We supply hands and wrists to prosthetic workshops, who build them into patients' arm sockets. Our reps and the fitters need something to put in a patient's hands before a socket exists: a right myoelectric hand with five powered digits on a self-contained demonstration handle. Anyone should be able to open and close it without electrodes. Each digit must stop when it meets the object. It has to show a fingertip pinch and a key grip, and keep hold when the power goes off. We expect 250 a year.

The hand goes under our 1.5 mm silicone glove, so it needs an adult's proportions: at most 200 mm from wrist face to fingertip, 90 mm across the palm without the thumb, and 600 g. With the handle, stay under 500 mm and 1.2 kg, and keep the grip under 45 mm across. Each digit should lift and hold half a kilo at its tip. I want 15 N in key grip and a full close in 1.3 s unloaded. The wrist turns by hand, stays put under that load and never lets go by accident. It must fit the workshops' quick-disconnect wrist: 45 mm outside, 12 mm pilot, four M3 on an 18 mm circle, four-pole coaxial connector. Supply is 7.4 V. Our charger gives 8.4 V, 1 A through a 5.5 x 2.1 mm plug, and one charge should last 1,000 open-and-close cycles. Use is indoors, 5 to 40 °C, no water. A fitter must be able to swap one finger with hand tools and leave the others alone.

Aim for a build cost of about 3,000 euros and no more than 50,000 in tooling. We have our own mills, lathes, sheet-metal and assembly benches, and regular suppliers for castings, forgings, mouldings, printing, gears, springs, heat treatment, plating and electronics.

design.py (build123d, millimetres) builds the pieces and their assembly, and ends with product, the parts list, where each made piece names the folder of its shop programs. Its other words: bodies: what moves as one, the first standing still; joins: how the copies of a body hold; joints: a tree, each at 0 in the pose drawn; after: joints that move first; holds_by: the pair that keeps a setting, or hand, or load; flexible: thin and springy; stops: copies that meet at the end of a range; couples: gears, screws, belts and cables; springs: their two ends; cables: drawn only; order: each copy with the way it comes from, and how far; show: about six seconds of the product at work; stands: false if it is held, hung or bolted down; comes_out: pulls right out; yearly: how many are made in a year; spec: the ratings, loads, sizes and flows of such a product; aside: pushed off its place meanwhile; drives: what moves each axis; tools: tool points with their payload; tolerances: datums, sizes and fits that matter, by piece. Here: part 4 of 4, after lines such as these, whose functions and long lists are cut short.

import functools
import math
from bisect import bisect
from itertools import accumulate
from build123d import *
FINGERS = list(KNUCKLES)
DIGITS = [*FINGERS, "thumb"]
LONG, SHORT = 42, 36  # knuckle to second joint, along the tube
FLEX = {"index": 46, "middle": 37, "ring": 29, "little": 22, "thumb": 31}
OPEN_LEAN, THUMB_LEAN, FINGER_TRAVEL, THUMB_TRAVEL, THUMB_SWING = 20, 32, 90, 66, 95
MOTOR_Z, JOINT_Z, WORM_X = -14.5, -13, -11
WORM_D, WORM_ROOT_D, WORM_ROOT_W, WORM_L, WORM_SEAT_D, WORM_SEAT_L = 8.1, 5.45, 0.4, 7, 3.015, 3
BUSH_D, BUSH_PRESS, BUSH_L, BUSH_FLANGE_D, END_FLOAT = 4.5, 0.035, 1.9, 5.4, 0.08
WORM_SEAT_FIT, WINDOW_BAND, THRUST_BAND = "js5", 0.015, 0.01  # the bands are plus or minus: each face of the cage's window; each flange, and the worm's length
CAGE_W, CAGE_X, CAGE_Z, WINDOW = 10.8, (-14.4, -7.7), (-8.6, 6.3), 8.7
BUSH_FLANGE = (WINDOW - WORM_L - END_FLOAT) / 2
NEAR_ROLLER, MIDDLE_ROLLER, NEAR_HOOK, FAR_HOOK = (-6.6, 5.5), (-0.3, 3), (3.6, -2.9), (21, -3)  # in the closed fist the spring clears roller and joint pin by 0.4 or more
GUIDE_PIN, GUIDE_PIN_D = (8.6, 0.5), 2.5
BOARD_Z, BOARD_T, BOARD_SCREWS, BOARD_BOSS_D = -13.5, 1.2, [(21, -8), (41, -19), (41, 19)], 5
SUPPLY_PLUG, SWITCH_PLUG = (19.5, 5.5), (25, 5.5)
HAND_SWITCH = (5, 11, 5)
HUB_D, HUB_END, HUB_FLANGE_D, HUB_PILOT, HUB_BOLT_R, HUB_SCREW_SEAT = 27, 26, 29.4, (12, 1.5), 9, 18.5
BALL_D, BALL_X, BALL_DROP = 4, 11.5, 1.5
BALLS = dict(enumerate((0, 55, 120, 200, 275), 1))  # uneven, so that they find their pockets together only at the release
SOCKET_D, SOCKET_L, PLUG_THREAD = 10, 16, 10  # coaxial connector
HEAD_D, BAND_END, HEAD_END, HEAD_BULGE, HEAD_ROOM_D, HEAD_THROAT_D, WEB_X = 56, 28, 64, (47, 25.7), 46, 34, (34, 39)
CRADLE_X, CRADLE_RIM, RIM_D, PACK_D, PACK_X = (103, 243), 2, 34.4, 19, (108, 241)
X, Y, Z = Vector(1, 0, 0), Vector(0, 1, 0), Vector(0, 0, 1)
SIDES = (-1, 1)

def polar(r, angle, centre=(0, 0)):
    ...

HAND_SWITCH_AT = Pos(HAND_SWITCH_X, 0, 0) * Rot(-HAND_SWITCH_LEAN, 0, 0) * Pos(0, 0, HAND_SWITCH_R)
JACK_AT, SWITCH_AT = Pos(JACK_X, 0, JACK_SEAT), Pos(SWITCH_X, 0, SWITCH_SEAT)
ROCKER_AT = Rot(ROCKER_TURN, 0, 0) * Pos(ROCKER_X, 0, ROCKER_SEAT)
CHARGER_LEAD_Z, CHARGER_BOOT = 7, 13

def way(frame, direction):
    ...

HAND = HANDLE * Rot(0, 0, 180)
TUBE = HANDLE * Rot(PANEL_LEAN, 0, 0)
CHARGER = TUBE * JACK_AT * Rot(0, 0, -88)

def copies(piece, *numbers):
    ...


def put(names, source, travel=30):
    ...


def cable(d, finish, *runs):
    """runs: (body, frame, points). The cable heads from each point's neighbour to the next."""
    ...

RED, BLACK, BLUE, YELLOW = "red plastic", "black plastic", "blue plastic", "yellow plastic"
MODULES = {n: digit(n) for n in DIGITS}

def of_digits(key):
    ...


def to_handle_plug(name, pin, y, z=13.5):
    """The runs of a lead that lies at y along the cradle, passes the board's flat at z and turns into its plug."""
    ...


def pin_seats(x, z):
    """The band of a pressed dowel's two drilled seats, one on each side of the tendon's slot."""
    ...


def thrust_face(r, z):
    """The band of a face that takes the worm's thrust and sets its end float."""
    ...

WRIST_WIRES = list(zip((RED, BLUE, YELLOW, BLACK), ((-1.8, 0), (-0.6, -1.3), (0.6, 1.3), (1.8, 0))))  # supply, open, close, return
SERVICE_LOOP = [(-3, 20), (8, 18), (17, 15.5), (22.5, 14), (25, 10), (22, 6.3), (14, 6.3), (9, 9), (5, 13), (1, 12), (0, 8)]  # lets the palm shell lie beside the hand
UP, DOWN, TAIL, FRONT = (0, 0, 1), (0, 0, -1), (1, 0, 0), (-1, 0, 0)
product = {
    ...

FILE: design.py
    # Rails. Charger, 8.4 V 1 A: socket, handle board J2, a cut-off that the pack's thermistor opens outside 0 to 45 C, blocking diode, fuse, pack.
    #   Pack, 7.4 V 5 A: handle board J1, 3 A fuse, power switch on J3, J5, coaxial connector, controller J6, hand switch on J7, bridges.
    #   Each bridge chops at its motor's limit, amplifier U8 holds their sum to 2.8 A, and processor U6 switches off each motor that stalls.
    #   Logic, 3.3 V 20 mA: regulator U7 on the controller.
    # Motors, 0.97 A each at most and the thumb's 1.12 A, on a red and a black lead of fine-stranded wire that lie in the bracket's grooves and the knuckle's bays:
    #   index bridge U1, J1; middle U2, J2; ring U3, J3; little U4, J4; thumb U5, J5. Motor current is all that is sensed; the worms hold, so there is no brake.
    # The rocker, on handle board J4, gives the open and close signals, which reach two analogue inputs by the blue and yellow wires. Either switch cuts the drives.
    "cables": [
        *of_digits("cables"),
        *[cable(1.2, colour, ("palm", HAND, [(SOCKET_L - HUB_END, y, z), (0, y, z), (9, y, z), (SUPPLY_PLUG[0] - 3.5, SUPPLY_PLUG[1] + 2.2 * (k - 2), 0.5),
                                             *[(SUPPLY_PLUG[0], SUPPLY_PLUG[1] + 2.5 * (k - 1.5), BOARD_Z + h) for h in (10, 8)]])) for k, (colour, (y, z)) in enumerate(WRIST_WIRES)],
        *[cable(1.2, RED, ("palm", HAND * HAND_SWITCH_AT, [(0, 2 * s, -HAND_SWITCH[2]), (0.5, 2 * s, -HAND_SWITCH[2] - 3)]),
                ("palm", HAND, [(SWITCH_PLUG[0] + x, SWITCH_PLUG[1] + 1.25 * s, BOARD_Z + h) for x, h in SERVICE_LOOP])) for s in SIDES],
        *[cable(1.2, colour, ("handle", TUBE, [(WEB_X[0] + 7, y, z), (58, y, z), (84, y - 5, z - 2), (96, y - 4, z + 3)]), *to_handle_plug("wrist", k, -2.4 - 0.65 * k, 14.6 - 1.1 * (k % 2)))
          for k, (colour, (y, z)) in enumerate(WRIST_WIRES)],
        *[cable(1, colour, ("handle", TUBE * JACK_AT, [(0, 1.5 - 3 * k, -13), (1, 2 - 3 * k, -15.5), (7, 4 - 2 * k, -14), (15, 6.9 - 1.1 * k, -8)]), *to_handle_plug("charger", k, 6.9 - 1.1 * k)) for k, colour in enumerate((RED, BLACK))],
        *[cable(1.2, RED, ("handle", TUBE * SWITCH_AT, [(2 - 4 * k, 0, -8), (2.5 - 4 * k, -1.5, -10.5), (4.5 - 3 * k, -5.5 - 1.4 * k, -9.5)]), *to_handle_plug("switch", k, -5.6 - 1.3 * k)) for k in (0, 1)],
        *[cable(0.8, colour, ("handle", TUBE * ROCKER_AT, [(3 * k - 3, 0, -10), (3 * k - 2, 0, -12.5)]), *to_handle_plug("rocker", k, 4.7 - 0.9 * k)) for k, colour in enumerate((BLUE, RED, YELLOW))],
        *[cable(1.2, colour, ("handle", TUBE, [(PACK_X[1] + x, 1.3 * (1 - k), z) for x, z in ((0, 6), (2, 6.8), (3.2, 10))]), *to_handle_plug("battery", k, 1.3 * (1 - k))) for k, colour in enumerate((RED, YELLOW, BLACK))],
        cable(3.8, "black rubber", ("handle", CHARGER, [(CHARGER_BOOT, 0, CHARGER_LEAD_Z), (CHARGER_BOOT + 6, 1.5, CHARGER_LEAD_Z)]), ("handle", Pos(), [(92, -46, 27), (106, -70, 14), (123, -97, 5), (132, -119, 2.2), (130, -138, 2)])),
    ],
    "order": [  # Screws in metal get medium threadlocker, and gears grease. Motors are plugged in through the back panel, and the handle's leads from the tail, before the hood goes on.
        {"put": ["Chassis-1"]}, put("Lead grommet-1", DOWN),
        {"group": "thumb unit", "steps": [*MODULES["thumb"]["order"][0]["steps"], put("Thumb stop-1", TAIL), put("Friction washer-1", TAIL), put("Thumb foot-1", TAIL), put("Disc springs-1", TAIL), put("Pivot screw-1", TAIL),
                                          put("Pivot set screw-1", UP), put("Thumb cover-1", (0, -1, 0), 45), put(copies("Cover screw", 1, 2), (0, -1, 0))]},
        {"group": "plate", "steps": [{"put": ["Wrist plate-1"]}, put(copies("Wrist dowel", 1, 2, 3, 4), FRONT)]},
        put("@thumb unit", UP, 60), put("Thumb pin-1", FRONT), put("@plate", TAIL), put(copies("Wrist screw", 1, 2, 3, 4, 5), TAIL), put("Wrist grommet-1", TAIL),
        put(["Coupling hub-1", "Ball cage-1", *copies("Lock ball", *BALLS)], TAIL), put(copies("Hub screw", 1, 2, 3, 4), TAIL),
        put("Coaxial socket-1", TAIL),  # its crimped contacts pass the grommet and latch into their plug
        *[step for n in FINGERS for step in (*MODULES[n]["order"], put(f"@{n}", FRONT, 80))], put(copies("Digit screw", 1, 2, 3, 4), UP, 15),
        {"group": "controller", "steps": [{"put": ["Controller board-1"]}, put(copies("Motor plug", 1, 2, 3, 4, 5), DOWN), put(["Four way plug-1", "Two way plug-1"], UP)]},
        {"group": "back", "steps": [{"put": ["Back shell-1"]}, put(copies("Insert", 1, 2), DOWN), put(copies("Insert", 3, 4), UP)]},
        put("@back", DOWN, 45), put(copies("Shell screw", 1, 2), UP), put("@controller", DOWN), put(copies("Board screw", 1, 2, 3), DOWN), put("Back panel-1", DOWN), put(copies("Panel screw", 1, 2), DOWN),
        {"group": "palm cover", "steps": [{"put": ["Palm shell-1"]}, put(["Hand switch-1", "Hand slider-1"], way(HAND * HAND_SWITCH_AT, -Z))]},
        put("@palm cover", UP), put("Palm screw-1", UP),  # supply and hand switch are plugged in from the palm side first
        {"group": "collar", "steps": [{"put": ["Collar-1"]}, put("Coupling crown-1", TAIL), put("Retaining ring-1", TAIL)]},
        {"group": "head", "steps": [{"put": ["Handle head-1"]}, put("Coaxial plug-1", FRONT), put("@collar", FRONT)]},  # collar and tube carry the wrist's torque both ways: each goes into the head with medium threadlocker, to 20 Nm
        {"group": "grip", "steps": [{"put": ["Handle tube-1"]}, put("Charging socket-1", way(TUBE, Z)), put(["Power switch-1", "Power slider-1"], way(TUBE, Z)), put(["Rocker switch-1", "Rocker-1"], way(TUBE * ROCKER_AT, Z))]},
        {"group": "supply board", "steps": [{"put": ["Handle board-1"]}, put(["Four way plug-2", *copies("Three way plug", 1, 2), *copies("Two way plug", 2, 3)], TAIL)]},
        {"group": "battery", "steps": [{"put": ["Cradle-1"]}, put("Pack bumper-1", way(TUBE, Z)), put("Battery pack-1", way(TUBE, Z)), put("@supply board", TAIL), put(copies("Cradle screw", 1, 2), TAIL)]},
        {"group": "cap", "steps": [{"put": ["Tail cap-1"]}, put("Wave spring-1", FRONT)]},

        {"group": "whole handle", "steps": [{"put": ["@head"]}, put("@grip", TAIL), put("@battery", TAIL, 170), put("Lead hood-1", TAIL), put("@cap", TAIL), put("Charger plug-1", way(TUBE, Z))]},
        {**put("@whole handle", TAIL), "aside": {f"Lock ball-{k}": (0, *polar(-BALL_DROP, angle)) for k, angle in BALLS.items()}},
    ],
    "show": [
        {"move": {**{n: -FLEX[n] for n in DIGITS}, "rocker": -10}, "seconds": 0.8},
        {"move": {"thumb rotation": 80, "rocker": 0}, "seconds": 0.7},
        {"move": {"index": 3.5, "middle": 8, "thumb": -5.6, "rocker": 10}, "seconds": 0.9},
        {"move": {n: FINGER_TRAVEL - FLEX[n] for n in ("ring", "little")}, "seconds": 1.2},
        {"move": {**{n: -FLEX[n] for n in DIGITS}, "rocker": -10}, "seconds": 1.2},
        {"move": {"thumb rotation": 30, "wrist": 45, "rocker": 0}, "seconds": 0.8},
        {"move": {**{n: 68 - FLEX[n] for n in FINGERS}, "thumb": 29.5, "rocker": 10}, "seconds": 1},
        {"move": {**{n: 0 for n in DIGITS}, "thumb rotation": 0, "wrist": 0, "rocker": 0}, "seconds": 1},
    ],
    "tolerances": {"Clevis": pin_seats(*GUIDE_PIN),
                   **{name: pin_seats(length + NEAR_ROLLER[0], JOINT_Z + NEAR_ROLLER[1]) for name, length in (("Digit housing", LONG), ("Short housing", SHORT))},
                   "Gear bracket": {"features": [{"at": [WORM_X, BUSH_FLANGE_D / 2, s * WINDOW / 2], "place": WINDOW_BAND} for s in SIDES]},
                   **{name: thrust_face(BUSH_D / 2, -BUSH_FLANGE) for name in ("Near bush", "Far bush")},
                   "Worm": thrust_face(BUSH_D / 2, WORM_L / 2),
                   "Worm shaft": {"features": [{"at": [WORM_SEAT_D / 2, 0, (WORM_SEAT_L - WORM_L) / 2], "size": WORM_SEAT_FIT}]}},
    "stands": False,  # it is held by its handle
    "spec": {"grams": 1050, "volts": 7.4},
}
